Subject: Two-armed glass handling robots, request for a design and offer

We build transfer lines for display factories and need a floor-mounted robot with two arms that moves glass sheets between cassettes and process machines. We would order 150 a year under a frame contract.

Each arm carries 50 kg, fork included, with up to 250 N m of tilting moment at its flange. It must reach 1675 mm to either side of its shoulder, straight in and out, with the fork always square to that path. Lift is 1840 mm, done in 3 s or less, and the fork's seat must come down to 1400 mm above the floor or lower. The ports stand above each other, so the turning axis may not wander during the lift. It must turn through at least 300 degrees. We expect a position to repeat within 0.3 mm.

Our forks are fixed by eight M10 screws on a 216 mm circle, with dowels of 10 and 12 mm opposite each other on the same circle, and take signals and vacuum through an M25 x 1.5 socket in the middle. One fork has a low bracket and one a high bracket, so both flanges may be level.

The feet must stand on a floor frame of 750 x 950 mm. The aisle is free on one side, up to 1900 mm from the turning axis. Our installation crane takes 1250 kg. Supply is three-phase 200 V, 3.5 kW on average; the control cabinet stands apart.

The room is ISO 14644-1 class 5. ISO 10218-1 applies. If power fails, the glass may neither sink nor come loose.

We aim at 60,000 dollars a robot without cabinet and forks.

We know you as a medium-sized machine builder with welding, machining, grinding and sheet metal of your own, and with moulders, forges, foundries, extruders, printing services and platers within reach.

Kind regards,
Purchasing, Line Equipment

The designer's answer:

**What the loads come down to**

The worst case is both arms stretched to the same side while the lift brakes. I allow 2.5 m/s2, so everything weighs a quarter more. Along the stroke, the shoulders stand 225 mm off the turning axis, so a flange gets 1.9 m away from it. With arms of about 80 kg each, the head is tilted by (100 kg x 1.9 m + 160 kg x 1.0 m) x 12.3 m/s2 + 2 x 250 N m = 4.8 kN m; I use 5. Half a turn later it acts the other way, so the castings must be sized for endurance.

**Design decisions**

1. **A folding pillar lifts the head.** A mast with a carriage is the obvious rival. It needs a slot and guides as long as the lift, sealed by a moving band beside the glass. A pillar of two links has only round joints, which lip seals close. With equal links, and a knee that turns twice as fast as the base joint, the head rises straight over one spot.

2. **The links are 1400 mm long and work from 8 to 52.8 degrees above level.** This gives 2 x 1400 x (sin 52.8 - sin 8) = 1840 mm. At the bottom the knee plate reaches 1386 + 240 + 63 = 1689 mm into the aisle. Links of 1650 mm would pass the 1900 mm limit. Links of 1200 mm would have to rise to 65 degrees, where the same joint speed lifts at only 0.59 m/s, against 0.98 m/s here.

3. **One motor drives base joint and knee.** Two motors could be kept in step electronically, but they cost a second amplifier, and an error would move the turning axis. One 7.5 kW motor in the lower link drives two toothed belts, 3:1 to the base and 1.5:1 to the knee, each followed by a 180:1 cycloidal reducer.
   - Need at the bottom: about 1290 kg, reduced to the link's length, x 1.386 m x 9.81 = 17.5 kN m, which is the base joint's torque and twice the knee's, and 22 when accelerating upward.
   - Available: 18.4 kN m rated, set by the knee reducer, and 33 peak.

4. **Two rods keep the head level.** They form two parallelograms with a plate at the knee, so no motor, encoder or cable is needed. At the bottom their lever is 240 sin 8 + 120 cos 8 = 152 mm, so each carries 5 / 0.152 = 33 kN.
   - The rod is 40 x 46 mm of S355, with its middle 20 mm beside the line of its eyes. Between the eyes it bears 18 N/mm2 of pull plus 47 of bending; the 9 mm walls of the eyes bear 33,000 / (2 x 9 x 40) = 46 of pull. All this reverses, and bores and flame-cut edges raise it, so the rod's endurance has to be worked out before release.
   - Play here would be magnified at the fork. Each eye therefore has a preset double-row taper roller bearing, and the pins are pressed into lugs and bearings.

5. **The base reducer's bearing is one size above the knee's.** The lower rod pulls 369 mm beside the reducer's face: 33 x 0.369 = 12.2 kN m. With the bearing's depth and the pillar's weight I estimate 13.5, and the larger bearing takes 14.5.

6. **The head turns 340 degrees, without slip rings.** Cables pass up through the hollow reducer, and a loop under the hood takes the twist. A 1.8 kW motor through 100:1 gives 11.5 x 100 x 0.85 = 980 N m. A buffered dog under the carrier meets one pin on the head bracket 1.4 degrees past each end. The pin is soft steel, so that it bends in a crash and is renewed.

7. **One motor moves each arm.** Three motors an arm could steer the fork freely, but the ports need only a straight path. An 850 W motor drives the elbow's input shaft, and belts of 2:1 run from there to shoulder and wrist. With equal reducer ratios, the joints turn 1:2:1 and the fork stays square. The links are 900 mm, so full stroke comes at 68.5 degrees. With 850 mm it would come at 80 degrees, where the hand hardly moves for a given turn.
   - The shoulder bears (50 x 1.675 + 80 x 0.8) x 12.3 + 250 = 2.1 kN m of tilt and is rated for 4.

8. **The load stays up without power.** The lift motor has a brake. A belt may part, so each pillar reducer's input shaft has a brake of 60 N m as well. The knee needs about 6.5 kN m / 180 = 36. With its belt gone, 45 N m would leave only a quarter in hand above anyone beneath the head; 60 leaves two thirds. The housing stays at 180 x 54 mm, as screw heads and pulley hem it in, and the base has the same brake, so that the two can't be mixed up. The vacuum valves latch, but hold the glass only while their line has vacuum; a non-return valve and a reservoir must be added, and aren't in the model yet. The arms move level and need no brakes.
   - Were the power cable cut, all three brakes would fall in together, with 50 + 60 / 3 + 60 / 1.5 = 110 N m at the motor, where the weight takes 32. The motor's brake alone stops the lift at 2.8 m/s2, so all three give 2.8 x (110 - 32) / (50 - 32) = 12.1.
   - The knee's reducer then bears 6.5 x (9.8 + 12.1) / 9.8 = 14.5 kN m for a moment, and its peak is 12.25. Its maker has to say whether it bears that in a rare stop.

9. **Iron where the rods pull, aluminium for the other links.** Lower link, knee plate and head bracket are ductile iron, because the rods load them hard and in both directions. Upper link, carrier and arm links are A356 hardened to T6. In iron, the same upper link would weigh about 2.6 times as much, and the joints would have to lift it.

**How the pieces are made for 150 robots a year**

- Large hollow bodies: sand castings, milled at seats and rims. Welded boxes would need many seams and stress relief; permanent dies wouldn't pay at this number. Castings need draft, cored openings for hands and tools, and usually 3 mm of stock on machined faces.
- Pedestal and base plate: two castings, because the plate would keep the spindle from the reducer's seat. Their dowel holes are reamed through both.
- Rods: flame-cut plate, with both bearing seats bored in one set-up.
- Pivot pins: turned and ground. Flanges: turned and drilled.
- Flat covers: 3 mm laser-cut aluminium on machined rims, with a film of sealant.
- Cable sleeves: turned acetal. They keep the cables off the fast hollow shafts.
- Battery box: printed from nylon powder.
- Bought: motors, reducers, brakes, belts, pulleys, bearings, valves and connectors.

**Assembly and service**

1. Join pedestal, base plate and feet.
2. Fit the base reducer and its brake, the lower link, then the upper link with the knee reducer.
3. Fit the knee brake, lift motor, belts and pulleys.
4. Fit knee axle, knee plate, rods and head bracket.
5. Fit swivel reducer, carrier, motor and hood.
6. Join each arm's two links on the bench, bolt them to the shoulder, then fit the arm's motor and the inner link's belts.
7. Throughout, pull in the harness before each cover, or the hood, closes its way.

Gauge pins across the joints find their zeros. The cables in the lower link plug into a junction reached from the knee, and those in the carrier are drawn off through an opening in its underside. The encoder cells are changed without opening the knee.

**Check against the brief**

| Target | Verdict |
|---|---|
| 50 kg and 250 N m an arm | Not yet met: both pillar links and the first arm link are still too weak for endurance. Met by the sums for the shoulder bearings; lift drive and the bearings of base and swivel to be checked with the thicker walls; the other bearings, the arm drives and the endurance of all castings and rods to be tested |
| Stroke 1675 mm each way, fork square | Met by the geometry: 2 x 900 x sin 68.5 = 1675 mm, with joints at 1:2:1; the dip under load is open |
| Lift 1840 mm, axis fixed | Met by the geometry; not shown under load, as the axis leans by an estimated 16 mrad at 5 kN m, to be tested and set against the room in the ports |
| Lift in 3 s | Met by calculation: 1.84 / 0.98 + 0.98 / 2.5 = 2.3 s |
| Fork seat at 1400 mm or lower | Met: 1265 mm |
| Turn 300 degrees | Met: 340 |
| Repeat within 0.3 mm | To be tested |
| Fork interface | Met: eight M10 and dowel holes of 10 and 12 mm on 216 mm, M25 x 1.5 socket |
| Floor frame 750 x 950 mm | Met: 633 x 802 mm over the feet |
| Aisle 1900 mm | Met: 1689 mm at the knee, with the arms drawn in |
| Crane 1250 kg | 1110 kg by my sum of the parts; to be checked with the thicker walls |
| 200 V, 3.5 kW mean | Voltage met; mean power to be tested |
| Class 5 | To be tested by particle count |
| ISO 10218-1, power failure | Not yet met: brakes and latching valves provided, but no reserve of vacuum, and all brakes together take the knee's reducer 18% over its peak; to be cleared with its maker, then tested |
| 60,000 dollars | Not costed, castings and bought parts to be priced before the offer; served by four motors in all, passive rods, sand castings and flat covers |

Weak spots that stay open:

- The pillar yields by an estimated 3.2 mrad a kN m. At 5 kN m that is 16 mrad, or 30 mm at a stretched flange. It should repeat, so each station is taught with its load. But the fork also dips on its way in: the buyer has to say what room the ports leave, and if it's too little, links and rods must be stiffer.
- The base bearing (13.5 of 14.5 kN m), the swivel bearing (5 of 5.6) and the knee reducer's rated torque (6.5 of 6.8) have little in hand; if the thicker walls use it up, the next size must go in.
- The centre of mass lies outside the feet, so the robot hangs in the crane until the nuts on its eight floor studs are tight. Whether the floor frame holds these studs is to be asked of the buyer.

**What could still bring the head down**

The upper link bears an estimated +-40 N/mm2 where its cast skin endures +-45, and the first arm link is closer still. The lower link's iron bears +-110 and endures +-150. The first castings are X-rayed before they are machined. A crack could drop the head or an arm, so upper link, carrier and arm links need thicker walls wherever they bear more than 45 / 1.5 = 30 N/mm2, and the lower link wherever it bears more than 150 / 1.5 = 100; the added weight has to be checked against the bearings of base and swivel, the knee's reducer and brake, and the crane.

The model that follows doesn't have the thicker walls yet. A stress calculation of each casting has to show where they go and how thick they must be, and belts, reducers and harness must still find room inside. Its release waits for them, for the rods' endurance and the reserve of vacuum, and for the answers of the buyer and on the knee's reducer.

design.py (build123d, millimetres) builds the pieces and their assembly, and ends with product, the parts list, where each made piece names the folder of its shop programs. Its other words: bodies: what moves as one, the first standing still; joins: how the copies of a body hold; joints: a tree, each at 0 in the pose drawn; stops: copies that meet at the end of a range; loops: pins that close a linkage; couples: gears, screws, belts and cables; cables: drawn only; order: each copy with the way it comes from, and how far; show: about six seconds of the product at work; stands: false if it is held, hung or bolted down; mounted: what a wall, door or bench holds; yearly: how many are made in a year; spec: the ratings, loads, sizes and flows of such a product; drives: what moves each axis; tools: tool points with their payload; tolerances: datums, sizes and fits that matter, by piece. Part 1 of 5:

FILE: design.py
"""Cleanroom dual-arm glass transfer robot on a folding pillar: 50 kg an arm, 1840 mm lift, 1675 mm stroke.

The pillar's pieces are drawn with z along its pivots (the product's y) and x along the links.
The head's pieces are drawn with z up and x along the link.
The castings are sized for both arms at full stroke, each with 50 kg and 250 N m on its flange, lifted or braked at 2.5 m/s2.
Low in the lift that is 5 kN m on the head and 33 kN in each rod, and it reverses with each half swivel.
The upper link then bears +-40 N/mm2 at most, where A356 (which the foundry hardens to T6) endures +-45 in its cast skin, and 230 once.
Carrier and arms turn with their load, but it reverses with each stroke, and they are held to the same limit.
The iron (500-7) bears +-110 in the lower link and +-70 in the head bracket, and endures +-150.
Links and rods give 2.4 mm at that load, 3.2 mrad of pitch a kN m; it has no backlash, so it repeats, and each station is taught with its load.
"""

import math
from collections import defaultdict
from contextlib import contextmanager
from functools import cache
from typing import NamedTuple

from build123d import *


# ---------------------------------------------------------------- axes
PILLAR = 1400  # centres of both pillar links and both rods
BASE_HEIGHT = 230
LIFT_ANGLE, LIFT_RANGE = 25.8, (8, 52.8)  # links above level: 1840 mm of lift
ROD_OUT, ROD_UP = 240, 120  # rod pins from the main pivots
HEAD_TOP = 180  # seat of the swivel reducer above the head pivot
SWIVEL_Y = 250
SWIVEL_ANGLE, SWIVEL_RANGE = 2.4, (-215, 125)
SHOULDER_X, SHOULDER_Y, SHOULDER_Z = -225, 230, 130
ARM = 900  # centres of all four arm links
STROKE = 1675
ARMS = {"far": (1, 19.3), "near": (-1, -25.7)}  # side, and the shoulder's angle forward of the folded pose

# ---------------------------------------------------------------- shop sizes
STOCK = 3  # machining stock on castings
DRAFT = 1.5
LONG_DRAFT = 1.1  # on deep draws
PRINT = 45  # core prints stand out so far
SHEET = 3  # flat covers; all covers close on machined rims, with a film of sealant that isn't drawn
SLIP = 0.04  # clearance of pilots, off the shaft
MILLED_PLAY = 0.1  # more in the large seats of bolted units, which are milled and not bored
FIRM, TIGHT, SNUG, PRESSED = 0.02, 0.03, 0.04, 0.05  # interference of ground journals, of dowels and small bearings, of the linkage's pins in their lugs, and of large seats
CLOCK_PIN, BRACKET_DOWEL, SOLE_DOWEL, STOP_PIN, REST_PIN = 8, 12, 20, 16, 40  # hardened pins
PINS = {CLOCK_PIN: (20, 9), BRACKET_DOWEL: (40, 14), SOLE_DOWEL: (40, 18), STOP_PIN: (55, 21), REST_PIN: (110, 65)}  # length, and how far each stands out
DIAMOND, DIAMOND_LAND, DIAMOND_ANGLE = 7.9, 2, 60  # the clocking pin's head: its two lands hold the angle, and leave the centring to the pilot
CRASH_PIN = 32  # the two halves of the swivel's stop
BUMPERS = {STOP_PIN: (26, 20), REST_PIN: (80, 58), CRASH_PIN: (40, 19)}  # urethane sleeves on those that end a joint's travel: diameter and length
ZERO_PIN = 8  # a gauge pin passes across each joint with the lift at its lowest, the swivel at 0 and the arms folded
EYEBOLT, EYEBOLT_DEPTH = 16, 29  # threads for DIN 580 eyebolts; three of them stand round the folded robot's centre of mass
SHIM = 1  # DIN 988 packs, chosen at assembly to preload the taper rollers
LEAD = 0.8  # lead-in chamfer of seats
SPOT = 1.5  # depth of spot faces
TOOLING = 6.6  # holes by which iron and steel are screwed to the machine table
PITCH = {4: 0.7, 5: 0.8, 6: 1, 8: 1.25, 10: 1.5, 12: 1.75, 16: 2}
CLEAR = {4: 4.5, 5: 5.5, 6: 6.6, 8: 9, 10: 11, 12: 13.5, 16: 17.5}
HEAD = {4: 7, 5: 8.5, 6: 10, 8: 13, 10: 16, 12: 18, 16: 24}  # ISO 4762
WASHERS = {10: (20, 2), 12: (24, 2.5)}  # captive, under the screws that clamp aluminium to a reducer's output
UP, DOWN = (0, 0, 1), (0, 0, -1)
ON_FLOOR = (Align.CENTER, Align.CENTER, Align.MIN)


# ---------------------------------------------------------------- patterns and outlines
def polar(radius, angle, x=0, y=0):
    return x + radius * math.cos(math.radians(angle)), y + radius * math.sin(math.radians(angle))


def bolt_circle(d, count, x=0, y=0, start=None):
    return [polar(d / 2, (180 / count if start is None else start) + 360 * k / count, x, y) for k in range(count)]


def grid(xs, ys):
    return [(x, y) for x in xs for y in ys]


def pairs(*points):
    return [(x, side * y) for x, y in points for side in (1, -1)]


def at(points, z):
    return [(x, y, z) for x, y in points]


def disc(radius, x=0, y=0):
    """An outline is a list of circles (x, y, r), anticlockwise, joined by tangents; a negative r is a hollow."""
    return [(x, y, radius)]


def oblong(x0, x1, y0, y1, r):
    return [(x0 + r, y0 + r, r), (x1 - r, y0 + r, r), (x1 - r, y1 - r, r), (x0 + r, y1 - r, r)]


def symmetric(*circles):
    """An outline from its half below the x axis, given from left to right."""
    return [*circles, *[(x, -y, r) for x, y, r in circles[::-1] if y]]


def corners(*points):
    """An outline from the corners (x, y, radius) of a polygon."""
    circles = []
    for k, (x, y, r) in enumerate(points):
        here = Vector(x, y)
        back, on = [(Vector(*p[:2]) - here).normalized() for p in (points[k - 1], points[(k + 1) % len(points)])]
        centre = here + (back + on) * (r / abs(back.cross(on).Z))
        circles.append((centre.X, centre.Y, math.copysign(r, on.cross(back).Z)))
    return circles


def arcs(circles, inset=0):
    """Each arc of an outline: centre, signed radius, the angle at which it starts, and its sweep."""
    if len(circles) == 1:
        return [(*circles[0][:2], circles[0][2] - inset, 0, 360)]
    leave = [math.degrees(math.atan2(b[1] - a[1], b[0] - a[0]) - math.acos((a[2] - b[2]) / math.dist(a[:2], b[:2]))) for a, b in zip(circles, circles[1:] + circles[:1])]
    return [(x, y, r - inset, leave[k - 1], (leave[k] - leave[k - 1]) % math.copysign(360, r)) for k, (x, y, r) in enumerate(circles)]


def outline(circles, inset=0, z=0):
    if len(circles) == 1:
        return Face(Wire.make_circle(circles[0][2] - inset, Plane((*circles[0][:2], z))))
    bows = [[(*polar(r, start + sweep * t, x, y), z) for t in (0, 0.5, 1)] for x, y, r, start, sweep in arcs(circles, inset)]
    return Face(Wire([edge for bow, after in zip(bows, bows[1:] + bows[:1]) for edge in (Edge.make_three_point_arc(*bow), Edge.make_line(bow[2], after[0]))]))


def prism(circles, z0, z1, inset=0, edges=0):
    """The outline from z0 to z1, with both rims rounded by edges."""
    with BuildPart() as part:
        extrude(outline(circles, inset, z0), amount=z1 - z0, dir=UP)
        if edges:
            fillet(part.edges().filter_by(Plane.XY), edges)
    return part.part


def slab(circles, z0, z1, parting, draft=DRAFT, inset=0, low=0, high=0):
    """A cast body: the outline is true at the parting and drafted away from it; low and high round its rims."""
    levels = [z0, parting, z1] if z0 < parting < z1 else [z0, z1]
    with BuildPart() as part:
        loft([outline(circles, inset + abs(z - parting) * math.tan(math.radians(draft)), z) for z in levels], ruled=True)
        for radius, end in ((low, 0), (high, -1)):
            if radius:
                fillet(part.faces().sort_by(Axis.Z)[end].edges(), radius)
    return part.part


def window(circles, inside, face):
    """A cored opening from inside a casting out through a face, running on as the core's print."""
    out = face + math.copysign(PRINT, face - inside)
    with BuildPart() as part:
        loft([outline(circles, abs(z - face) * math.tan(math.radians(DRAFT)) * way, z) for z, way in ((inside, -1), (out, 1))], ruled=True)
    return part.part


def profile(circles, plane=Plane.XZ, inset=0):
    """A side or end view, drawn right through a piece."""
    with BuildPart() as part:
        extrude(plane * outline(circles, inset), amount=2 * PILLAR, both=True)
    return part.part


def turned(*points):
    """A round piece from its half section (r, z)."""
    with BuildPart() as part:
        with BuildSketch(Plane.XZ):
            with BuildLine():
                Polyline(*points, close=True)
            make_face()
        revolve(axis=Axis.Z)
    return part.part


def rims(part, above):
    """The edges where a link's flanks meet its top (above = 1) or its underside (above = -1)."""
    flanks = {edge for face in part.faces() if abs(face.normal_at().Z) < 0.06 for edge in face.edges()}
    return [edge for face in part.faces() if face.normal_at().Z * above > 0.06 for edge in face.edges() if edge in flanks]


# ---------------------------------------------------------------- machined features
class Holes(NamedTuple):
    """Like holes; way points out of the metal. kind: drilled, tapped, reamed, flat (a spot face or counterbore) or countersunk."""
    mouths: list
    way: tuple
    d: float
    depth: float
    kind: str = "drilled"
    pitch: float = 0


class Seat(NamedTuple):
    """A bored seat or recess; cored is its diameter as cast, and lead its chamfer."""
    mouth: tuple
    way: tuple
    d: float
    depth: float
    cored: float = 0
    lead: float = 0


def tapped(mouths, way, d, depth, pitch=None):
    return Holes(mouths, way, d, depth, "tapped", pitch or PITCH[d])


def cover_holes(points, z, way, depth=10):
    return tapped(at(points, z), way, 5, depth)


def plug_hole(radius, angle, z, x=0, y=0, depth=17):
    """A thread in the side of a drum for the assembly fixtures and the shipping braces; a set screw keeps it clean."""
    return tapped([(*polar(radius, angle, x, y), z)], (*polar(1, angle), 0), 8, depth)


def pin_seats(mouths, way, d):
    length, out = PINS[d]
    return Holes(mouths, way, d - TIGHT, length - out + 1, "reamed")


def pin_holes(mouths, way, d):
    return Holes(mouths, way, d, PINS[d][1] + 2, "reamed")


def zero_holes(mouths, way, depth=12):
    return Holes(mouths, way, ZERO_PIN, depth, "reamed")


def sunk_holes(points, z, way, wall):
    """For countersunk M5 screws that hold a fitting on the far side of a wall."""
    return Holes(at(points, z), way, CLEAR[5], wall + 1, "countersunk", 11.2)


def machine(*features):
    """Cuts holes and seats from the piece being built."""
    for cut in features:
        r = cut.d / 2
        if isinstance(cut, Seat):
            mouth = [(r + cut.lead, STOCK + 1), (r + cut.lead, 0), (r, -cut.lead)] if cut.lead else [(r, STOCK + 1)]
            section, mouths = [(0, STOCK + 1), *mouth, (r, -cut.depth), (0, -cut.depth)], [cut.mouth]
        else:
            core, foot = r - cut.pitch / 2, -cut.depth - 3 * cut.pitch
            mouth = [(cut.pitch / 2, 1), (cut.pitch / 2, 0), (r, r - cut.pitch / 2)] if cut.kind == "countersunk" else [(r, 1)]
            end = [(core, -cut.depth), (core, foot), (0, foot)] if cut.kind == "tapped" else [(0, -cut.depth)]
            section, mouths = [(0, 1), *mouth, (r, -cut.depth), *end], cut.mouths
        tool = turned(*section)
        with Locations(*[Location(Plane(mouth, z_dir=cut.way)) for mouth in mouths]):
            add(tool, mode=Mode.SUBTRACT)


def face_off(circles, z, way):
    """Takes the stock off a cast face, within an outline."""
    add(prism(circles, *sorted((z, z + way[2] * (STOCK + 1)))), mode=Mode.SUBTRACT)


def cast(body, *hollows):
    """Starts the piece being built as its casting."""
    add(body)
    for hollow in hollows:
        add(hollow, mode=Mode.SUBTRACT)


# ---------------------------------------------------------------- bought drives
class Reducer(NamedTuple):
    """A sealed cycloidal unit, greased for life, with its own moment bearing and a hollow input shaft; lengths count from the output face."""
    flange: float
    case: float
    case_circle: float
    case_screw: int
    case_count: int
    case_thread: float
    flange_from: float
    flange_to: float
    length: float
    output: float
    output_circle: float
    output_screw: int
    output_count: int
    wall: float  # of the link under the output screws
    pilot: float
    shaft: float
    bore: float
    ratio: int  # with the output held; one more with the case held


LARGE = Reducer(350, 300, 326, 12, 12, 24, 15, 40, 112, 250, 210, 16, 12, 20, 160, 80, 60, 180)  # knee
MEDIUM = Reducer(236, 190, 214, 10, 8, 22, 13, 29, 76, 160, 132, 12, 8, 23, 100, 60, 48, 80)  # shoulders
SMALL = Reducer(174, 140, 158, 8, 8, 16, 11, 23, 60, 116, 94, 10, 8, 16, 70, 40, 30, 80)  # elbows and wrists
BASE_GEAR = LARGE._replace(flange=370, case=316, case_circle=344, case_count=16, output=276)  # the next size of bearing: the lower rod tilts it with 13.5 kN m
SWIVEL_GEAR = MEDIUM._replace(flange=260, case=210, case_circle=236, case_count=12, output=180, output_count=12)  # likewise: both arms tilt it with 5 kN m
PILOT_HEIGHT = 4
END_WALL = 10  # of a reducer, where a cable sleeve snaps in
SLEEVE_COLLAR, SLEEVE_BARB = 3, 0.35
SLEEVE_BORE = {80: 48, 60: 38, 40: 22}  # by shaft
SLEEVE_BEARING = (25, 32, 4)  # 61705; it centres the tip of the long elbow sleeve in the shaft
# The pillar's weight is held on the reducers' own shafts, so that no belt carries it alone: a spring-applied brake on each, beside the motor's
BRAKE, BRAKE_LENGTH, BRAKE_NECK, BRAKE_NECK_LENGTH = 180, 54, 156, 20
BRAKE_HUB, BRAKE_HUB_FROM, BRAKE_HUB_TO, BRAKE_DISC = 96, 1, 56, (124, 38, 44)  # the disc: diameter, from, to
BRAKE_SCREWS, BRAKE_SINK, BRAKE_PLUG_Z = bolt_circle(140, 6), 7, 44


def sleeve_seat(gear):
    return gear.bore - 3


def seat_ring(gear):
    """Depth of the cast ring that takes the case screws."""
    return round(gear.case_thread + 7 * PITCH[gear.case_screw])


def case_seat(gear, x, y, output, way, face=None):
    """Recess, pilot bore, threads and clocking hole for a case whose output face lies at z = output; face: where the recess starts."""
    seat = output - way[2] * gear.flange_to
    cuts = {"pilot": Seat((x, y, seat), way, gear.case + MILLED_PLAY, seat_ring(gear) + 1, gear.case - 2 * STOCK, LEAD), "threads": tapped(at(bolt_circle(gear.case_circle, gear.case_count, x, y), seat), way, gear.case_screw, gear.case_thread)}
    return {"recess": Seat((x, y, face), way, gear.flange + 2, abs(face - seat), gear.case - 2 * STOCK), **cuts, "clock": pin_holes([(x + gear.case_circle / 2, y, seat)], way, CLOCK_PIN)}


def case_core(gear, x, y, output, way, face, padded=False):
    """The cored way for that seat; padded, it leaves the recess full, to feed the ring from a riser."""
    seat = output - way[2] * gear.flange_to
    if padded:
        return window(disc(gear.case / 2 - STOCK - 2, x, y), seat - way[2] * (seat_ring(gear) + 2), face)
    with BuildPart() as core:
        add(prism(disc(gear.case / 2 - STOCK, x, y), *sorted((seat - way[2] * (seat_ring(gear) + 2), seat + way[2] * 2 * STOCK))))
        add(window(disc(gear.flange / 2 - STOCK, x, y), seat + way[2] * STOCK, face))
    return core.part


def output_seat(gear, x, face, way):
    """Pilot bore, clocking hole, screw holes and spot faces in the wall that is bolted to an output; way points at the reducer."""
    points, back = bolt_circle(gear.output_circle, gear.output_count, x), (0, 0, -way[2])
    bearing_face = WASHERS[gear.output_screw][0] if gear.output_screw in WASHERS else HEAD[gear.output_screw]
    return {"pilot": Seat((x, 0, face), way, gear.pilot + MILLED_PLAY * (gear.pilot > 100), gear.wall + SPOT + 1, gear.pilot - 2 * STOCK, LEAD),
            "clock": pin_holes([(x + gear.output_circle / 2, 0, face)], way, CLOCK_PIN),
            "holes": Holes(at(points, face), way, CLEAR[gear.output_screw], gear.wall + SPOT + 1),
            "spots": Holes(at(points, face - way[2] * (gear.wall + SPOT)), back, bearing_face + 2, SPOT, "flat")}


class Motor(NamedTuple):
    flange: float
    thickness: float
    pilot: float
    circle: float
    screw: int
    shaft: float
    shaft_length: float
    length: float


LIFT_MOTOR = Motor(180, 18, 114.3, 200, 12, 42, 113, 311)
SWIVEL_MOTOR = Motor(130, 12, 110, 145, 8, 22, 45, 207)
ARM_MOTOR = SWIVEL_MOTOR._replace(length=137)
KEY = {22: 6, 40: 8, 42: 12, 60: 12, 80: 16}  # key width by shaft
KEY_HEIGHT = 3
CIRCLIPS = {40: (1.75, 37.5, 3.8, 6, 4.4), 60: (2, 57, 4.5, 7.4, 5.8), 80: (2.5, 76.5, 5.3, 8.6, 7.4)}  # DIN 471 by shaft: thickness, groove, edge, lug, width
CIRCLIP_PLAY = 0.15
SHAFT_END = {shaft: thick + CIRCLIP_PLAY + edge for shaft, (thick, _, edge, _, _) in CIRCLIPS.items()}  # beyond the pulley

# HTD 8M belts and pulleys; their round teeth are drawn as trapezoids
BELT_PITCH, BELT_BACK, BELT_LAND, TOOTH_DEPTH = 8, 1.5, 0.7, 3.3
WIDE_BELT, NARROW_BELT, PULLEY_RIMS = 30, 20, 6
IDLER, IDLER_HEIGHT, IDLER_SCREW, IDLER_THROW = 100, 20, 10, 12  # roller diameter, the least that the belt's back may run on; belt's middle above the post; screw, and how far it is off centre


class Belt(NamedTuple):
    """Runs from the first pulley at the origin to the second on the x axis."""
    first: int
    second: int
    teeth: int
    width: float
    circles: list


def pitch_radius(teeth):
    return teeth * BELT_PITCH / math.tau


def stretches(circles):
    """Each arc of a loop with its length, and the length of the straight after it."""
    bows = arcs(circles)
    return [(bow, bow[2] * math.radians(bow[4]), math.dist(polar(bow[2], bow[3] + bow[4], *bow[:2]), polar(after[2], after[3], *after[:2]))) for bow, after in zip(bows, bows[1:] + bows[:1])]


def belt(first, second, teeth, width, centres=None, idler_at=None):
    """Takes up an endless belt: by the centre distance, or, where that is fixed, by an eccentric idler on its back."""
    def loop(v):
        wheels = [(0, 0, pitch_radius(first)), (centres or v, 0, pitch_radius(second))]
        return wheels + [(idler_at - IDLER_THROW, v, -IDLER / 2 - BELT_BACK)] if centres else wheels
    short, long = (IDLER / 2 + pitch_radius(first), -IDLER) if centres else (100, PILLAR)
    for _ in range(40):
        v = (short + long) / 2
        short, long = (v, long) if sum(a + b for _, a, b in stretches(loop(v))) < teeth * BELT_PITCH else (short, v)
    return Belt(first, second, teeth, width, loop(v))


def idler_post(loop):
    x, y, _ = loop.circles[2]
    return x + IDLER_THROW, y


BASE_BELT = belt(30, 90, 245, WIDE_BELT)
LIFT_MOTOR_X = BASE_BELT.circles[1][0]
KNEE_BELT = belt(40, 60, 219, WIDE_BELT, PILLAR - LIFT_MOTOR_X, 250)
SWIVEL_BELT = belt(40, 32, 80, NARROW_BELT)
SWIVEL_MOTOR_X = SWIVEL_BELT.circles[1][0]
MOTOR_BELT = belt(34, 32, 85, NARROW_BELT)
ARM_MOTOR_X = ARM - MOTOR_BELT.circles[1][0]
ARM_BELT = belt(28, 56, 269, NARROW_BELT, ARM, 440)

# Motor plates slide in slots to tension their belts
LIFT_PLATE, LIFT_PLATE_OUTLINE, LIFT_PLATE_SCREWS = 12, oblong(-135, 135, -102, 102, 12), grid((-112, 112), (-85, 85))
MOTOR_PLATE, MOTOR_PLATE_OUTLINE, MOTOR_PLATE_SCREWS = 8, oblong(-68, 68, -84, 84, 8), grid((-38, 38), (-75, 75))
SLOT_TRAVEL, LIFT_PLATE_TOOLING = 3, grid((-112, 112), (-40, 40))

# ---------------------------------------------------------------- rod pivots
class TaperRoller(NamedTuple):
    """A taper roller bearing, by its data sheet."""
    bore: float
    outside: float
    width: float
    cup_width: float
    cone_width: float
    cone_corner: float
    cup_corner: float
    roller: float
    count: int
    raceway: float  # degrees from the axis
    lean: float  # of the rollers
    apex: float  # where the cones meet
    reach: float  # from there to a roller's middle


LUG_FRONT, SLOT_FRONT, SLOT_BACK, LUG_BACK = 160, 200, 246, 290
SLOT_MIDDLE = (SLOT_FRONT + SLOT_BACK) / 2
ROD_THICK, ROD_DEEP, ROD_EYE = 40, 46, 43
ROD_FRONT = SLOT_MIDDLE - ROD_THICK / 2
ROD_OUTLINE = [(0, 0, ROD_EYE), (PILLAR, 0, ROD_EYE), (PILLAR - 75, ROD_DEEP - ROD_EYE + 30, -30), (75, ROD_DEEP - ROD_EYE + 30, -30)]  # flush with the eyes outside, to pass the knee plate's hub
ROD_BEARING = (39, 68, 37)  # a sealed pair of taper rollers in one ring, preset and greased for life: bore, outside, width
ROD_SHOULDER = (ROD_THICK - ROD_BEARING[2]) / 2
PIN_SEAT, PIN_CAP, PIN_CAP_THICK, PIN_CIRCLE, PIN_END = 50, 110, 10, 88, 272
PIN_SCREWS = bolt_circle(PIN_CIRCLE, 6)
BUSH_END, BUSH_GAP = 292, 1
ROD_SEATS = [Seat((x, 0, ROD_THICK), UP, ROD_BEARING[1] - TIGHT, ROD_THICK - ROD_SHOULDER, ROD_BEARING[1] - 12, LEAD) for x in (0, PILLAR)]
ROD_BORES = [Seat((x, 0, ROD_SHOULDER), UP, ROD_BEARING[1] - 8, ROD_SHOULDER + 0.5, ROD_BEARING[1] - 12) for x in (0, PILLAR)]
ROD_TOOLING = Holes([(abs(end - x), y, ROD_THICK) for end in (0, PILLAR) for x, y in ((42, -30), (50, -10))], UP, TOOLING, ROD_THICK + 1)  # between the lugs
PIN_CUTS = {"bores": Holes(at(PIN_SCREWS, LUG_FRONT - PIN_CAP_THICK), DOWN, 11, 6, "flat"), "holes": Holes(at(PIN_SCREWS, LUG_FRONT - PIN_CAP_THICK), DOWN, CLEAR[6], PIN_CAP_THICK + 1), "thread": tapped([(0, 0, PIN_END)], UP, 12, 24),
            "puller": tapped([(0, 0, LUG_FRONT - PIN_CAP_THICK)], DOWN, 12, 18)}  # a slide hammer draws the pin


def clevis_cuts(x, y):
    return {"pin bore": Seat((x, y, LUG_FRONT), DOWN, PIN_SEAT, LUG_BACK - LUG_FRONT + 1, 0, LEAD), "pin threads": tapped(at([(x + a, y + b) for a, b in PIN_SCREWS], LUG_FRONT), DOWN, 6, 15)}


# ---------------------------------------------------------------- base
FOOT = 10
FOOT_LEFT, FOOT_RIGHT, FOOT_FRONT, FOOT_BACK = -375, 258, -370, 432
FOOT_WIDE, FOOT_LONG = 150, 245
FOOT_SCREWS = grid((95, 135), (75, 115))  # from the foot's outer corner
ANCHOR, ANCHOR_SEAT = 22, 40  # for M20 studs, which are set in the floor first, and their ISO 7089 washers
ANCHORS = {FOOT_WIDE: [(34, 34), (32, 88)], FOOT_LONG: [(32, 40), (25, 195)]}
SKID_THREADS = {FOOT_WIDE: (63, 36), FOOT_LONG: (30, 81)}  # for the clamps of the shipping skid; the pedestal leaves no room on the front right foot
FEET = [(FOOT_LEFT, FOOT_FRONT, 1, 1, FOOT_WIDE), (FOOT_RIGHT, FOOT_FRONT, -1, 1, FOOT_WIDE), (FOOT_LEFT, FOOT_BACK, 1, -1, FOOT_LONG), (FOOT_RIGHT, FOOT_BACK, -1, -1, FOOT_LONG)]
PLATE_UNDER, PLATE_TOP, DECK_TOP, PEDESTAL_PAD, BRACKET_PAD = 14, 26, 44, 36, 48
PLATE_OUTLINE = oblong(FOOT_LEFT + 4, FOOT_RIGHT - 4, FOOT_FRONT + 4, FOOT_BACK - 4, 20)
DECK_OUTLINE = oblong(-325, 208, -160, 392, 70)
KEEL, KEEL_OUTLINES = 3, [oblong(-210, 93, -355, 405, 20), oblong(-350, 233, -205, 172, 20)]  # between the feet, it takes the pillar's overturning moment
PEDESTAL_SEAT = (-194, 194, -363, -143)
BRACKET_SEAT = (-ROD_OUT - 84, -ROD_OUT + 96, LUG_FRONT - 3, 334)
# The rod's 34 kN twist the pedestal's sole with 17 kN m; its class 12.9 screws hold 22 by friction, and the dowels alone would hold it too
PEDESTAL_SCREWS = grid((-170, -110, -50, 50, 110, 170), (-340,)) + grid((-170, -110, 110, 170), (-225,)) + grid((-170, -110, 110, 170), (-172,))
# The dowels' holes are drilled small, and then reamed from below through both pieces, screwed together; the two stay a pair
PEDESTAL_DOWELS, DOWEL_ROUGH = [(-140, -340), (140, -172)], 19.5
BRACKET_SCREWS, BRACKET_DOWELS = grid((-70, 78), (182, 305)), grid((-70, 78), (243,))  # from the rod pin; the dowels take the rod's 34 kN
BUFFER, BUFFER_HEIGHT, BUFFER_STUD, BUFFER_AT = 80, 30, 18, (200, -99, PLATE_TOP - 1)  # the lower link's heel meets it at the top of the lift
BASE_SEATS = [Seat((x + sx * a, y + sy * b, PLATE_TOP), UP, ANCHOR_SEAT, 1) for x, y, sx, sy, long in FEET for a, b in ANCHORS[long]]
BUFFER_SEAT = Seat((*BUFFER_AT[:2], DECK_TOP), UP, BUFFER + 8, DECK_TOP - BUFFER_AT[2])
BASE_TOOLING = [(-60, -60), (110, -60), (-60, 300), (70, 300)]
BASE_CUTS = {
    "anchors": Holes([(x + sx * a, y + sy * b, PLATE_TOP) for x, y, sx, sy, long in FEET for a, b in ANCHORS[long]], UP, ANCHOR, PLATE_TOP - FOOT + 1),
    "skid threads": tapped([(x + sx * SKID_THREADS[long][0], y + sy * SKID_THREADS[long][1], PLATE_TOP) for x, y, sx, sy, long in FEET if (x, y) != (FOOT_RIGHT, FOOT_FRONT)], UP, 10, PLATE_TOP - FOOT + 1),
    "eyebolts": tapped(at(grid((110,), (90, 240)), DECK_TOP), UP, EYEBOLT, DECK_TOP - KEEL + 1),
    "buffer": tapped([BUFFER_AT], UP, 12, BUFFER_AT[2] - KEEL + 1),
    "foot holes": Holes([(FOOT_LEFT + a, FOOT_FRONT + b, PLATE_TOP) for a, b in FOOT_SCREWS], UP, CLEAR[8], PLATE_TOP - FOOT + 1),  # only the front left foot lies open, and is screwed from above
    "foot threads": tapped([(x + sx * a, y + sy * b, FOOT) for x, y, sx, sy, _ in FEET[1:] for a, b in FOOT_SCREWS], DOWN, 8, 19),
    "pedestal holes": Holes(at(PEDESTAL_SCREWS, PEDESTAL_PAD), UP, CLEAR[12], PEDESTAL_PAD - KEEL + 1),
    "pedestal bores": Holes(at(PEDESTAL_SCREWS, KEEL), DOWN, 20, 20, "flat"),
    "dowels": pin_seats(at(PEDESTAL_DOWELS, PEDESTAL_PAD), UP, SOLE_DOWEL)._replace(depth=PEDESTAL_PAD - KEEL + 1),
    "bracket dowels": pin_seats(at([(x - ROD_OUT, y) for x, y in BRACKET_DOWELS], BRACKET_PAD), UP, BRACKET_DOWEL),
    "bracket threads": tapped(at([(x - ROD_OUT, y) for x, y in BRACKET_SCREWS], BRACKET_PAD), UP, 10, 20),
    "tooling": Holes(at(BASE_TOOLING, KEEL), DOWN, TOOLING, DECK_TOP - KEEL + 1)}
FOOT_HOLES = Holes(at(FOOT_SCREWS, 0), DOWN, CLEAR[8], FOOT + 1, "countersunk", 18)
FOOT_THREADS = tapped(at(FOOT_SCREWS, FOOT), UP, 8, FOOT + 3)

BRACKET_FOOT, BRACKET_LUG = 14, 58
BRACKET_PIN = BASE_HEIGHT - ROD_UP - BRACKET_PAD  # above the bracket's sole
BRACKET_OUTLINE = oblong(-81, 92, LUG_FRONT - 5, 330, 8)
BRACKET_CUTS = {
    "holes": Holes(at(BRACKET_SCREWS, 0), DOWN, CLEAR[10], BRACKET_FOOT + 1),
    "dowels": Holes(at(BRACKET_DOWELS, 0), DOWN, BRACKET_DOWEL, BRACKET_FOOT + 1, "reamed"),
    "pin bore": Seat((0, LUG_FRONT, BRACKET_PIN), (0, -1, 0), PIN_SEAT, LUG_BACK - LUG_FRONT + 1, 0, LEAD),
    "pin threads": tapped([(a, LUG_FRONT, BRACKET_PIN + b) for a, b in PIN_SCREWS], (0, -1, 0), 6, 15)}
BRACKET_PLUG = tapped([(-BRACKET_LUG, 182, 46)], (-1, 0, 0), 8, 14)

# The pedestal is bolted to the base plate, because no spindle reaches its seat past the plate
PEDESTAL_FRONT, LEGS_FRONT, PEDESTAL_PARTING, PEDESTAL_BACK = -400, -360, -165, -149
PEDESTAL_SOLE = PEDESTAL_PAD - BASE_HEIGHT
PEDESTAL_DRUM, PEDESTAL_COLLAR, PEDESTAL_OPENING = 174, 200, 140
BASE_OUTPUT = -146
BASE_COVER, BASE_COVER_SCREWS = 165, bolt_circle(308, 6)
DUCT_HALF, BOX_TOP = 49, -2
DUCT_OUTLINE = oblong(-DUCT_HALF, DUCT_HALF, 150, 228, 10)
BOX_OUTLINE, BOX_FRONT, BOX_WALL = oblong(-300, -150, -146, BOX_TOP, 6), -340, 14  # connector box
PORTS = [(-216, -94), (-216, -42)]  # power and signals
# Both sockets are wired on the bench, on a plate that closes the box's side. The plugs at the far ends of their cables pass the glands' holes
BOX_SIDE, BOX_SIDE_AT, CONNECTOR_PLATE = -294, (-74, -246), 8  # y and z of its middle; the plate's own x is the pedestal's z
BOX_WINDOW, CONNECTOR_OUTLINE, CONNECTOR_SCREWS = oblong(-70, 70, -50, 50, 8), oblong(-90, 90, -68, 68, 6), grid((-70, 0, 70), (-60, 60))
SOCKETS = {"power": (38, PORTS[0][1] - BOX_SIDE_AT[0]), "signal": (-14, PORTS[1][1] - BOX_SIDE_AT[0])}
BOX_FACE = Plane((BOX_SIDE, *BOX_SIDE_AT), x_dir=UP, z_dir=(-1, 0, 0))
LEAN = math.tan(math.radians(LONG_DRAFT))
INLET, DUCT_PORT = [(-DUCT_HALF + (PEDESTAL_PARTING - z) * LEAN, y, z) for y, z in ((190, -262), (184, -368))]  # of the vacuum line
BOX_PORT_Z = -302
BOX_PORT = (-222, BOX_TOP - (PEDESTAL_PARTING - BOX_PORT_Z) * LEAN, BOX_PORT_Z)  # on top of the box
BOX_UP = (0, 1, -LEAN)
WEB_FRONT, WEB_BACK = -288, -274
EARTH, COVER_EARTH = (-118, -40, WEB_FRONT), polar(154, 132)  # the first is behind the cover
BASE_ZERO = (230, 168)  # radius and angle of the lift's zero hole in the lower link's heel
PEDESTAL_TOOLING = bolt_circle(248, 4)
PEDESTAL_CUTS = {
    **case_seat(BASE_GEAR, 0, 0, BASE_OUTPUT, UP, PEDESTAL_BACK),
    "cover threads": cover_holes(BASE_COVER_SCREWS, PEDESTAL_FRONT, DOWN),
    "cover earth": tapped(at([COVER_EARTH], PEDESTAL_FRONT), DOWN, 6, 11),
    "zero": zero_holes(at([polar(BASE_ZERO[0], BASE_ZERO[1] + LIFT_RANGE[0])], PEDESTAL_BACK), UP, 10),
    "eyebolt": tapped([(*polar(PEDESTAL_COLLAR - 1, 135), -204)], (*polar(1, 135), 0), EYEBOLT, EYEBOLT_DEPTH - 1),
    "power gland": tapped(at(PORTS[:1], BOX_FRONT), DOWN, 40, BOX_WALL + 4, 1.5),
    "signal gland": tapped(at(PORTS[1:], BOX_FRONT), DOWN, 25, BOX_WALL + 4, 1.5),
    "plate threads": tapped([tuple(BOX_FACE.from_local_coords(point)) for point in CONNECTOR_SCREWS], (-1, 0, 0), 5, 11),
    "earth": tapped([EARTH], DOWN, 6, WEB_BACK - WEB_FRONT + 3),
    "duct ports": tapped([INLET, DUCT_PORT], (-1, 0, -LEAN), 12, 20, 1.5),
    "box port": tapped([BOX_PORT], BOX_UP, 12, 18, 1.5),
    "sole threads": tapped([(x, PEDESTAL_SOLE, z) for x, z in PEDESTAL_SCREWS], (0, -1, 0), 12, 21),
    "dowels": pin_holes([(-x, PEDESTAL_SOLE, z) for x, z in PEDESTAL_DOWELS], (0, -1, 0), SOLE_DOWEL),
    "tooling": Holes(at(PEDESTAL_TOOLING, WEB_BACK), UP, TOOLING, WEB_BACK - WEB_FRONT + 1)}

# ---------------------------------------------------------------- lower link
LOWER_FRONT, LOWER_PARTING, LOWER_BACK, KNEE_OUTPUT = -350, -68, -55, -52
LOWER_WALL, LOWER_RIM = 12, 22
KNEE_COVER, KNEE_DRUM = 167, 196
LOWER_FACE = symmetric((335, -112, 30), (PILLAR - 112, -212, -70), (PILLAR, 0, KNEE_COVER))  # at the covers
LOWER_SOLE = symmetric((325, -119, 30), (PILLAR - 156, -219, -70), (PILLAR, 0, KNEE_DRUM))  # at the parting
LIFT_STOPS, BOSS, HEEL = (7, 54), 175, 30  # where the upper link lands on its rest, and the heel on its buffer
HEEL_AT = polar(math.hypot(BUFFER_AT[0] + 20, BOSS - HEEL), math.degrees(math.atan2(HEEL - BOSS, -BUFFER_AT[0] - 20)) - LIFT_STOPS[1])
LOWER_BOSS = [(0, 0, BOSS), (345, -112, 32), (360, 98, 32), (0, 0, BOSS), (*HEEL_AT, HEEL)]  # behind the pedestal
UPPER_OUTLINE = symmetric((0, 0, 191), (950, -4121, -4000), (PILLAR, 0, 106))
FLANK = arcs(UPPER_OUTLINE)[0][3] + 180 - 2 * LIFT_STOPS[0]  # the way that the upper link's lower flank faces as it lands
REST_AT = polar(520, FLANK - 90, *polar(UPPER_OUTLINE[0][2] + BUMPERS[REST_PIN][0] / 2 - 1, FLANK, PILLAR))  # on the back
REST_BOSS, REST_BOSS_TOP = 38, -105
BELT_WELL, BELT_WELL_FLOOR = 58, -59  # under the motor's shaft, so that the belts pass its end
KNEE_LUG_ANGLE, KNEE_LUG_FRONT, KNEE_ZERO = -116, -135, 200  # the lug under the knee has the knee's zero hole, at this radius
LINK_EYEBOLT = (720, 148, -170)
LOWER_OPENING, KNEE_OPENING, BACK_OPENING = oblong(565, 1025, -110, 110, 60), 143, 121
HAUNCH, HAUNCH_WALL = corners((180, -70, 20), (380, -270, 20), (380, -70, 20)), 16  # from the boss to the trough
BASE_BELT_Z, KNEE_BELT_Z, LIFT_MOTOR_Z = -90, -130, -183
LIFT_POSTS = [(LIFT_MOTOR_X + x, y) for x, y in LIFT_PLATE_SCREWS]
KNEE_IDLER = (LIFT_MOTOR_X + idler_post(KNEE_BELT)[0], idler_post(KNEE_BELT)[1])
COVER_JOINT, COVER_FLANGE, COVER_WALL = 1240, 8, 5
LONG_COVER_OUTLINE = oblong(307, COVER_JOINT, -142, 142, 24)
LONG_COVER_SCREWS = pairs(*[(x, 130) for x in (572, 740, 908, 1075, 1218)], (1218, 46), (321, 73), (400, 130)) + [(1085, 0)]
HUMP_TOP, HUMP_END, HUMP_TILT = -520, 540, 5
HUMP_SIDE = corners((HUMP_END - 4, LOWER_FRONT + 45, 8), (HUMP_END + 15, HUMP_TOP, 8), (912, HUMP_TOP, 8), (1106, LOWER_FRONT + 45, 8))
HUMP_SECTION = corners((-122, LOWER_FRONT + 60, 8), (-116, -450, 8), (-64, HUMP_TOP - 1, 8), (64, HUMP_TOP - 1, 8), (116, -450, 8), (122, LOWER_FRONT + 60, 8))
KNEE_COVER_OUTLINE = symmetric((COVER_JOINT + 4, -139, 3), *LOWER_FACE[1:3])
KNEE_COVER_SCREWS = [polar(155, angle, PILLAR) for angle in (-115, -60, 0, 60, 115)] + pairs((COVER_JOINT + 16, 130))
BACK_COVER, BACK_COVER_SCREWS = 140, bolt_circle(260, 6)
# The rods pull beside the link and bend it sideways, so its boss is deepened toward them, clear of the folded upper link, and its knee flange is ribbed
CREST, BOSS_RIM = 40, 43
CREST_OUTLINE = [(0, 0, BOSS - 2), (660, -92, 32), (660, -12, 32), (335, 97, 32)]
CREST_SIDE = corners((-220, LOWER_PARTING - 60, 20), (820, LOWER_PARTING - 60, 20), (310, CREST, 200), (-220, CREST, 20))
KNEE_RIB, KNEE_RIB_ANGLES = 12, (30, 90, 135, 225, 270, 330)
KNEE_RIB_SIDE = corners((122, LOWER_BACK, 2), (122, -100, 6), (190, -200, 6), (330, -200, 2), (330, LOWER_BACK, 2))
LOWER_TOOLING = [(630, 30), (630, -30), (1005, -10), (990, -60)]  # tapped and plugged afterwards
COUPLING_X, COUPLING_SCREWS = 1170, pairs((0, 60))  # all cables in the link plug into a junction under the bridge, reached from the knee's opening, so that belt and long cover come off
BATTERY_EARS = [(1276, 83), (1276, -121)]  # the battery box is screwed on from outside, and the knee cover stays shut while the cells are changed
BASE_END, KNEE_END = output_seat(BASE_GEAR, 0, BASE_OUTPUT, DOWN), output_seat(LARGE, PILLAR, KNEE_OUTPUT, UP)
LOWER_CUTS = {
    "long cover threads": cover_holes(LONG_COVER_SCREWS, LOWER_FRONT, DOWN),
    "knee cover threads": cover_holes(KNEE_COVER_SCREWS + BATTERY_EARS, LOWER_FRONT, DOWN, 12),
    "rest": Seat((*REST_AT, KNEE_OUTPUT), UP, REST_PIN - TIGHT, PINS[REST_PIN][0] - PINS[REST_PIN][1], 0, LEAD),
    "zero": zero_holes(at([polar(*BASE_ZERO)], LOWER_BACK), UP, LOWER_BACK - BASE_OUTPUT - 2),
    "knee zero": zero_holes(at([polar(KNEE_ZERO, KNEE_LUG_ANGLE, PILLAR)], LOWER_BACK), UP, LOWER_BACK - KNEE_LUG_FRONT + 1),
    "eyebolt": tapped([LINK_EYEBOLT], (0, 1, 0), EYEBOLT, EYEBOLT_DEPTH),
    "back cover threads": cover_holes(BACK_COVER_SCREWS, BOSS_RIM, UP, 17),
    "posts": Holes(at(LIFT_POSTS, LIFT_MOTOR_Z + LIFT_PLATE - STOCK), DOWN, 32, STOCK, "flat"),
    "post threads": tapped(at(LIFT_POSTS, LIFT_MOTOR_Z + LIFT_PLATE), DOWN, 10, 22),
    "idler seat": Holes(at([KNEE_IDLER], KNEE_BELT_Z + IDLER_HEIGHT - STOCK), DOWN, 32, STOCK, "flat"),
    "idler thread": tapped(at([KNEE_IDLER], KNEE_BELT_Z + IDLER_HEIGHT), DOWN, IDLER_SCREW, 22),
    "coupling": sunk_holes([(COUPLING_X + x, y) for x, y in COUPLING_SCREWS], LOWER_FRONT, DOWN, LOWER_RIM),
    "plugs": tapped(at(LOWER_TOOLING, LOWER_BACK), UP, 8, LOWER_WALL + 3)}
GLAND_WAY = (-math.cos(math.radians(HUMP_TILT)), 0, -math.sin(math.radians(HUMP_TILT)))
POWER_GLAND, SIGNAL_GLAND = [(HUMP_END + (LOWER_FRONT - z) * math.tan(math.radians(HUMP_TILT)), 0, z) for z in (-426, -476)]
LONG_COVER_CUTS = {"holes": Holes(at(LONG_COVER_SCREWS, LOWER_FRONT), UP, CLEAR[5], COVER_FLANGE + 1), "power gland": tapped([POWER_GLAND], GLAND_WAY, 40, 19, 1.5), "signal gland": tapped([SIGNAL_GLAND], GLAND_WAY, 25, 19, 1.5)}

BATTERY_OUTLINE, BATTERY_TOP, BATTERY_WALL = oblong(COVER_JOINT + 3, 1356, -112, 74, 9), -384, 3
BATTERY_EAR = 4
BOARD_AT, BOARD_Z, BOARD_SIZE, BOARD_THICK = (1300, -19), BATTERY_TOP + 8, (90, 80), 1.6
BOARD_HOLES = grid((-40, 40), (-35, 35))
CELLS, HOLDER_PEGS = pairs((13, 14)), [(-2.75, -6), (-49.2, 6)]  # the plus pole of each AA holder, and its peg holes from there
LEAD_HOLE, GROMMET = (1339, -19), (5, 10, 14, 11, 2.5)  # bore, groove, flange, snap bead, and the thickness of both

# ---------------------------------------------------------------- upper link and knee plate
UPPER_FRONT, UPPER_PARTING, UPPER_BACK, UPPER_DRUM_BACK, NECK_BACK = -48, 40, 122, 125, 146
END_FRONT, END_BACK, UPPER_WALL, NECK_WALL = 10, 156, 12, 24
UPPER_SIDE = corners((-260, UPPER_FRONT, 20), (1075, UPPER_FRONT, 90), (1175, END_FRONT, 60), (1560, END_FRONT, 20), (1560, NECK_BACK, 20), (1020, NECK_BACK, 150), (930, UPPER_BACK, 150), (-260, UPPER_BACK, 20))
# The walls thicken toward the neck, where the rod bends the link and the arms twist it
UPPER_ROOM = symmetric((0, 0, 180), (950, -4121, -4015), (PILLAR, 0, 88))
UPPER_ROOM_SIDE = corners((-250, UPPER_FRONT + UPPER_WALL, 10), (850, UPPER_FRONT + UPPER_WALL, 300), (1065, UPPER_FRONT + 20, 100), (1165, END_FRONT + 20, 60), (1540, END_FRONT + 20, 10),
                          (1540, NECK_BACK - NECK_WALL, 10), (1060, NECK_BACK - NECK_WALL, 300), (900, UPPER_BACK - UPPER_WALL - 2, 300), (-250, UPPER_BACK - UPPER_WALL - 2, 10))
DRUM_FLOOR, DRUM_FLOOR_END, DRUM_WAY = 97, 290, oblong(-60, 60, 45, 130, 20)  # the drum's back wall carries the knee axle and runs out in a cone; the drum is closed but for the harness's way
ACCESS_X, ACCESS_COVER, ACCESS_OPENING = 318, 72, 52
ACCESS_SCREWS = bolt_circle(126, 4)
NECK_X, NECK_CLAMP_X = 1115, 1205  # a second hand hole, in the back, through which the harness is led into the cable pin
LINK_EARTHS, EARTH_BOSS_TOP = pairs((NECK_X + 10, 20)), 34  # opposite that hole
KNEE_EAR = polar(KNEE_ZERO, KNEE_LUG_ANGLE - 180 + 2 * LIFT_RANGE[0])
# The knee plate runs on two taper rollers, back to back on each side of the rods' plane, on an axle that is pressed into the drum and bolted to it
KNEE_BEARING = TaperRoller(100, 150, 32, 24, 32, 2, 1.5, 11.75, 28, 17.05, 15.602, -208.79, 232.39)  # 32020 X
KNEE_SEAL, KNEE_CUP_GAP, KNEE_SHOULDER = (120, 150, 12), 32, 138
AXLE_Z, AXLE_FLANGE, AXLE_THICK, AXLE_PILOT, AXLE_PILOT_LENGTH, AXLE_BORE = 128, 280, 26, 100, 24, 50
AXLE_SCREWS, AXLE_CAP_SCREWS, AXLE_CAP = bolt_circle(250, 16), bolt_circle(76, 8), 16
AXLE_SHOULDER = SLOT_MIDDLE - KNEE_CUP_GAP / 2 - KNEE_BEARING.width
AXLE_END = 2 * SLOT_MIDDLE - AXLE_SHOULDER + SHIM
AXLE_CUTS = {"bores": Holes(at(AXLE_SCREWS, AXLE_Z + AXLE_THICK), UP, 20, 13, "flat"), "holes": Holes(at(AXLE_SCREWS, AXLE_Z + AXLE_THICK), UP, CLEAR[12], AXLE_THICK + 1), "threads": tapped(at(AXLE_CAP_SCREWS, AXLE_END), UP, 8, 20)}
AXLE_CAP_CUTS = {"bores": Holes(at(AXLE_CAP_SCREWS, AXLE_END + AXLE_CAP), UP, 14, 8.5, "flat"), "holes": Holes(at(AXLE_CAP_SCREWS, AXLE_END + AXLE_CAP), UP, CLEAR[8], AXLE_CAP + 1)}
HEAD_BEARING = TaperRoller(80, 140, 28.25, 22, 26, 2.5, 2, 14.1, 21, 15.996, 14.195, -202.961, 224.28)  # 30216
HEAD_SEAL, HEAD_SEAT_DEPTH, HEAD_SHOULDER, HEAD_BOSS = (100, 140, 12), 42, 128, 84

GREASE_SINK, GREASE_WAY = 16.5, 4  # each head bearing is greased between its seal and its cup
GREASE_PORTS = [(PILLAR + 106, 0, END_FRONT + GREASE_SINK), (PILLAR + 102, 0, END_BACK - GREASE_SINK)]
UPPER_CUTS = {
    **case_seat(LARGE, 0, 0, KNEE_OUTPUT, DOWN, UPPER_FRONT),
    "access recess": Seat((ACCESS_X, 0, UPPER_FRONT), DOWN, 2 * ACCESS_COVER + 2, SHEET + 1, 2 * ACCESS_OPENING - 4),
    "access threads": cover_holes([(ACCESS_X + x, y) for x, y in ACCESS_SCREWS], UPPER_FRONT + SHEET + 1, DOWN),
    "axle seat": Seat((0, 0, AXLE_Z), UP, AXLE_PILOT, AXLE_Z - DRUM_FLOOR + 1, AXLE_PILOT - 2 * STOCK, LEAD),
    "axle threads": tapped(at(AXLE_SCREWS, AXLE_Z), UP, 12, AXLE_Z - DRUM_FLOOR + 1),
    "front seat": Seat((PILLAR, 0, END_FRONT), DOWN, HEAD_BEARING.outside - PRESSED, HEAD_SEAT_DEPTH, 122, LEAD),
    "back seat": Seat((PILLAR, 0, END_BACK), UP, HEAD_BEARING.outside - PRESSED, HEAD_SEAT_DEPTH, 122, LEAD),
    "shoulders": Seat((PILLAR, 0, END_FRONT + HEAD_SEAT_DEPTH), DOWN, HEAD_SHOULDER, END_BACK - END_FRONT - 2 * HEAD_SEAT_DEPTH + 1, 122),
    "grease threads": tapped(GREASE_PORTS, (1, 0, 0), 8, 16),
    "grease ways": Holes(GREASE_PORTS, (1, 0, 0), GREASE_WAY, 38),
    "neck recess": Seat((NECK_X, 0, NECK_BACK), UP, 2 * ACCESS_COVER + 2, SHEET + 1, 2 * ACCESS_OPENING - 4),
    "neck threads": cover_holes([(NECK_X + x, y) for x, y in ACCESS_SCREWS], NECK_BACK - SHEET - 1, UP),
    "earths": tapped(at(LINK_EARTHS, EARTH_BOSS_TOP), UP, 6, 13),
    "zero": zero_holes(at([KNEE_EAR], UPPER_FRONT), DOWN),
    "clamp": sunk_holes([(ACCESS_X, 0)], UPPER_BACK, UP, UPPER_WALL + 2),
    "neck clamp": sunk_holes([(NECK_CLAMP_X, 0)], NECK_BACK, UP, NECK_WALL),
    "plug": plug_hole(KNEE_DRUM - 1.3, -164, 90)}

KNEE_HUB, KNEE_LUG, KNEE_HUB_FRONT, KNEE_WEB, KNEE_TUBE = 143, 63, 156, 174, 94
KNEE_WAIST = (ROD_OUT + 106, 0, -80)
KNEE_PLATE_OUTLINE = symmetric((0, 0, KNEE_HUB), (136, -140, -38), (ROD_OUT, -ROD_UP, KNEE_LUG), KNEE_WAIST)
KNEE_SPOKE = [(100, 66, 14), (ROD_OUT, ROD_UP - 30, 14)]  # a rib from the hub to each lug, beside the sunk web
KNEE_SLOT = symmetric((182, -215, 34), (200, -215, 34), (ROD_OUT, -ROD_UP, ROD_EYE + 4), (KNEE_WAIST[0], 0, KNEE_WAIST[2] - 16))
KNEE_POCKET, KNEE_WALL = symmetric((0, 0, KNEE_HUB - 14), (230, -30, 14)), 14
KNEE_CLEVISES = [clevis_cuts(ROD_OUT, y) for y in (-ROD_UP, ROD_UP)]
KNEE_PLUGS = [plug_hole(KNEE_LUG - 1, 0, z, ROD_OUT, y, 14) for y in (-ROD_UP, ROD_UP) for z in (183, 262)]
KNEE_EYEBOLT_ANGLE, KNEE_EYEBOLT_Z = 75, 223
HUB_COVER, HUB_COVER_SCREWS = 96, bolt_circle(172, 6)
KNEE_TOOLING = bolt_circle(224, 4)
KNEE_SEAT_DEPTH = SLOT_MIDDLE - KNEE_CUP_GAP / 2 - KNEE_HUB_FRONT
KNEE_CUTS = {
    "front seat": Seat((0, 0, KNEE_HUB_FRONT), DOWN, KNEE_BEARING.outside - PRESSED, KNEE_SEAT_DEPTH, KNEE_SHOULDER - 2 * STOCK, LEAD),
    "back seat": Seat((0, 0, LUG_BACK), UP, KNEE_BEARING.outside - PRESSED, KNEE_SEAT_DEPTH, KNEE_SHOULDER - 2 * STOCK, LEAD),
    "shoulders": Seat((0, 0, KNEE_HUB_FRONT + KNEE_SEAT_DEPTH), DOWN, KNEE_SHOULDER, KNEE_CUP_GAP + 1, KNEE_SHOULDER - 2 * STOCK),
    "cover threads": cover_holes(HUB_COVER_SCREWS, LUG_BACK, UP),
    "front tooling": Holes(at(KNEE_TOOLING, KNEE_HUB_FRONT), DOWN, TOOLING, KNEE_WEB + KNEE_WALL - KNEE_HUB_FRONT + 1),
    "back tooling": Holes(at(KNEE_TOOLING, LUG_BACK - 2), UP, TOOLING, KNEE_WALL + 1),
    "eyebolt": tapped([(*polar(KNEE_HUB, KNEE_EYEBOLT_ANGLE), KNEE_EYEBOLT_Z)], (*polar(1, KNEE_EYEBOLT_ANGLE), 0), EYEBOLT, EYEBOLT_DEPTH)}

# ---------------------------------------------------------------- head bracket
CHEEK_FRONT, CHEEK_BACK, BRIDGE_UNDER = -42, 4, 112
CHEEK_OUTLINE = [(0, 0, 104), (158, 18, 24), (164, 159, 18), (-4, 152, 25), (-127, 8, 28)]
HEAD_LUG_OUTLINE = [(0, 0, 79), (ROD_OUT, ROD_UP, 58), (-96, 138, 20)]  # it flares to the full width of the tub
TUB_HAUNCH = corners((88, 270, 3), (124, 270, 3), (124, 376, 3), (88, 286, 3))  # under the tub's overhang
HEAD_FOOT = corners((-66, -100, 2), (66, -100, 2), (66, -91, 2), (13, -89, 4), (13, -70, 2), (-13, -70, 2), (-13, -89, 4), (-66, -91, 2))  # it is gripped by this to have its seat bored
HEAD_FOOT_BACK, HEAD_WEB = 302, 6  # a web is cast across the near pin bore, to screw the casting down by, and is milled out afterwards
HEAD_SLOT = [(120, -30, 40), (300, -20, 40), (380, 130, 40), (268, 215, 47), (160, 115, 30)]
BRIDGE_POCKET, LUG_WAY, THROAT = oblong(-12, 164, 124, 161, 12), oblong(92, 158, 84, 144, 12), 16  # the bridge is a closed box, and meets the cheek in a fillet
LUG_POCKET = corners((82, 5, 10), (86, -70, 10), (186, -10, 10), (172, 140, 10), (120, 140, 10), (120, 100, 10), (-72, 100, 10), (-60, 62, 10), (42, 62, 20))
TUB, TUB_WALL, TUB_RIM, TUB_FLOOR = 149, 119, 146, 127  # the seat of the swivel reducer
# The head pin and the cable pin meet between the bearings, and one screw ties them into a through pin, which holds the rollers' thrust
HEAD_PIN, HEAD_PIN_BORE, PIN_NOSE, TIE = 100, 50, 79, 16
HEAD_CAP, HEAD_CAP_SCREWS, HEAD_CAP_THICK, BACK_PAD = 184, bolt_circle(156, 8, start=0), 12, 124
PIN_JOINT, PIN_SPIGOT, PIN_SPIGOT_LENGTH = END_FRONT + HEAD_SEAT_DEPTH, 60, 6
PIN_SOCKET_FLOOR, PIN_TIP, PIN_WALL = PIN_JOINT - PIN_SPIGOT_LENGTH, PIN_JOINT - PIN_SPIGOT_LENGTH + 0.5, PIN_JOINT + 12
PIN_HOLES_AT, PIN_EARTH_ANGLE = 18.6, 60  # the clocking pin stands opposite the earth screw
PIN_CLOCK = polar(PIN_HOLES_AT, PIN_EARTH_ANGLE + 180)
PIN_NOTCH, PIN_NOTCH_FLOOR = oblong(-6, 60, PIN_WALL, PIN_WALL + 48, 10), 16  # by which the harness enters at every height of the lift
HEAD_PIN_CUTS = {"bores": Holes(at(HEAD_CAP_SCREWS, CHEEK_FRONT - HEAD_CAP_THICK), DOWN, 14, 8, "flat"), "holes": Holes(at(HEAD_CAP_SCREWS, CHEEK_FRONT - HEAD_CAP_THICK), DOWN, CLEAR[8], HEAD_CAP_THICK + 1),
                 "tie": tapped([(0, 0, PIN_SOCKET_FLOOR)], UP, TIE, 31), "clock": pin_seats(at([PIN_CLOCK], PIN_SOCKET_FLOOR), UP, CLOCK_PIN)}
PIN_COVER, PIN_COVER_SCREWS, PIN_COVER_Z = 46, bolt_circle(74, 4), LUG_BACK + 2  # the cable pin's bore is open behind it
CABLE_PIN_CUTS = {"cover threads": cover_holes(PIN_COVER_SCREWS, PIN_COVER_Z, UP), "clock": pin_holes(at([PIN_CLOCK], PIN_TIP), DOWN, CLOCK_PIN),
                  "earth": tapped(at([polar(PIN_HOLES_AT, PIN_EARTH_ANGLE)], PIN_TIP), DOWN, 6, PIN_WALL - PIN_TIP + 2)}
PIN_WINDOW = Seat((0, HEAD_PIN / 2, SWIVEL_Y), (0, 1, 0), 46, HEAD_PIN / 2 - 8)
RING_OUTSIDE, RING_INSIDE, RING_HEIGHT, RING_CIRCLE = 292, 263, 22, 278
RING_SCREWS, SWIVEL_ZERO = bolt_circle(RING_CIRCLE, 4), polar(RING_CIRCLE / 2, 120)
# The swivel's stop: just past each end of the range, a dog under the carrier meets a pin of soft steel, which stands in a well in the bridge.
# It holds the drive's peak torque; in a crash at full speed, 1000 J, it bends by 25 degrees at 56 kN, and is then drawn and renewed
SWIVEL_STOP, SWIVEL_STOP_ANGLE = 240, -103
CRASH_HEIGHT, CRASH_WELL, CRASH_WELL_DEPTH, CRASH_SEAT, CRASH_BOSS = 21, 68, 26, 38, 46  # height and depth count from the reducer's seat
CRASH_PULLER = tapped([(0, 0, CRASH_WELL_DEPTH + CRASH_HEIGHT)], UP, 10, 14)
DOG_SHANK, DOG_SEAT, DOG_HEIGHT, DOG_BOSS, DOG_PAD = 50, 44, 20, 42, 29
BRIDGE_PIN, CARRIER_PIN = polar(SWIVEL_STOP, SWIVEL_STOP_ANGLE), polar(SWIVEL_STOP, SWIVEL_STOP_ANGLE + 180 - sum(SWIVEL_RANGE) / 2)
CRASH_AT = (-BRIDGE_PIN[0], HEAD_TOP, SWIVEL_Y + BRIDGE_PIN[1])
RING_CUTS = {"bores": Holes(at(RING_SCREWS, RING_HEIGHT), UP, 10, 12, "flat"), "holes": Holes(at(RING_SCREWS, RING_HEIGHT), UP, CLEAR[5], RING_HEIGHT + 1), "zero": Holes(at([SWIVEL_ZERO], RING_HEIGHT), UP, ZERO_PIN + 1, RING_HEIGHT + 1)}
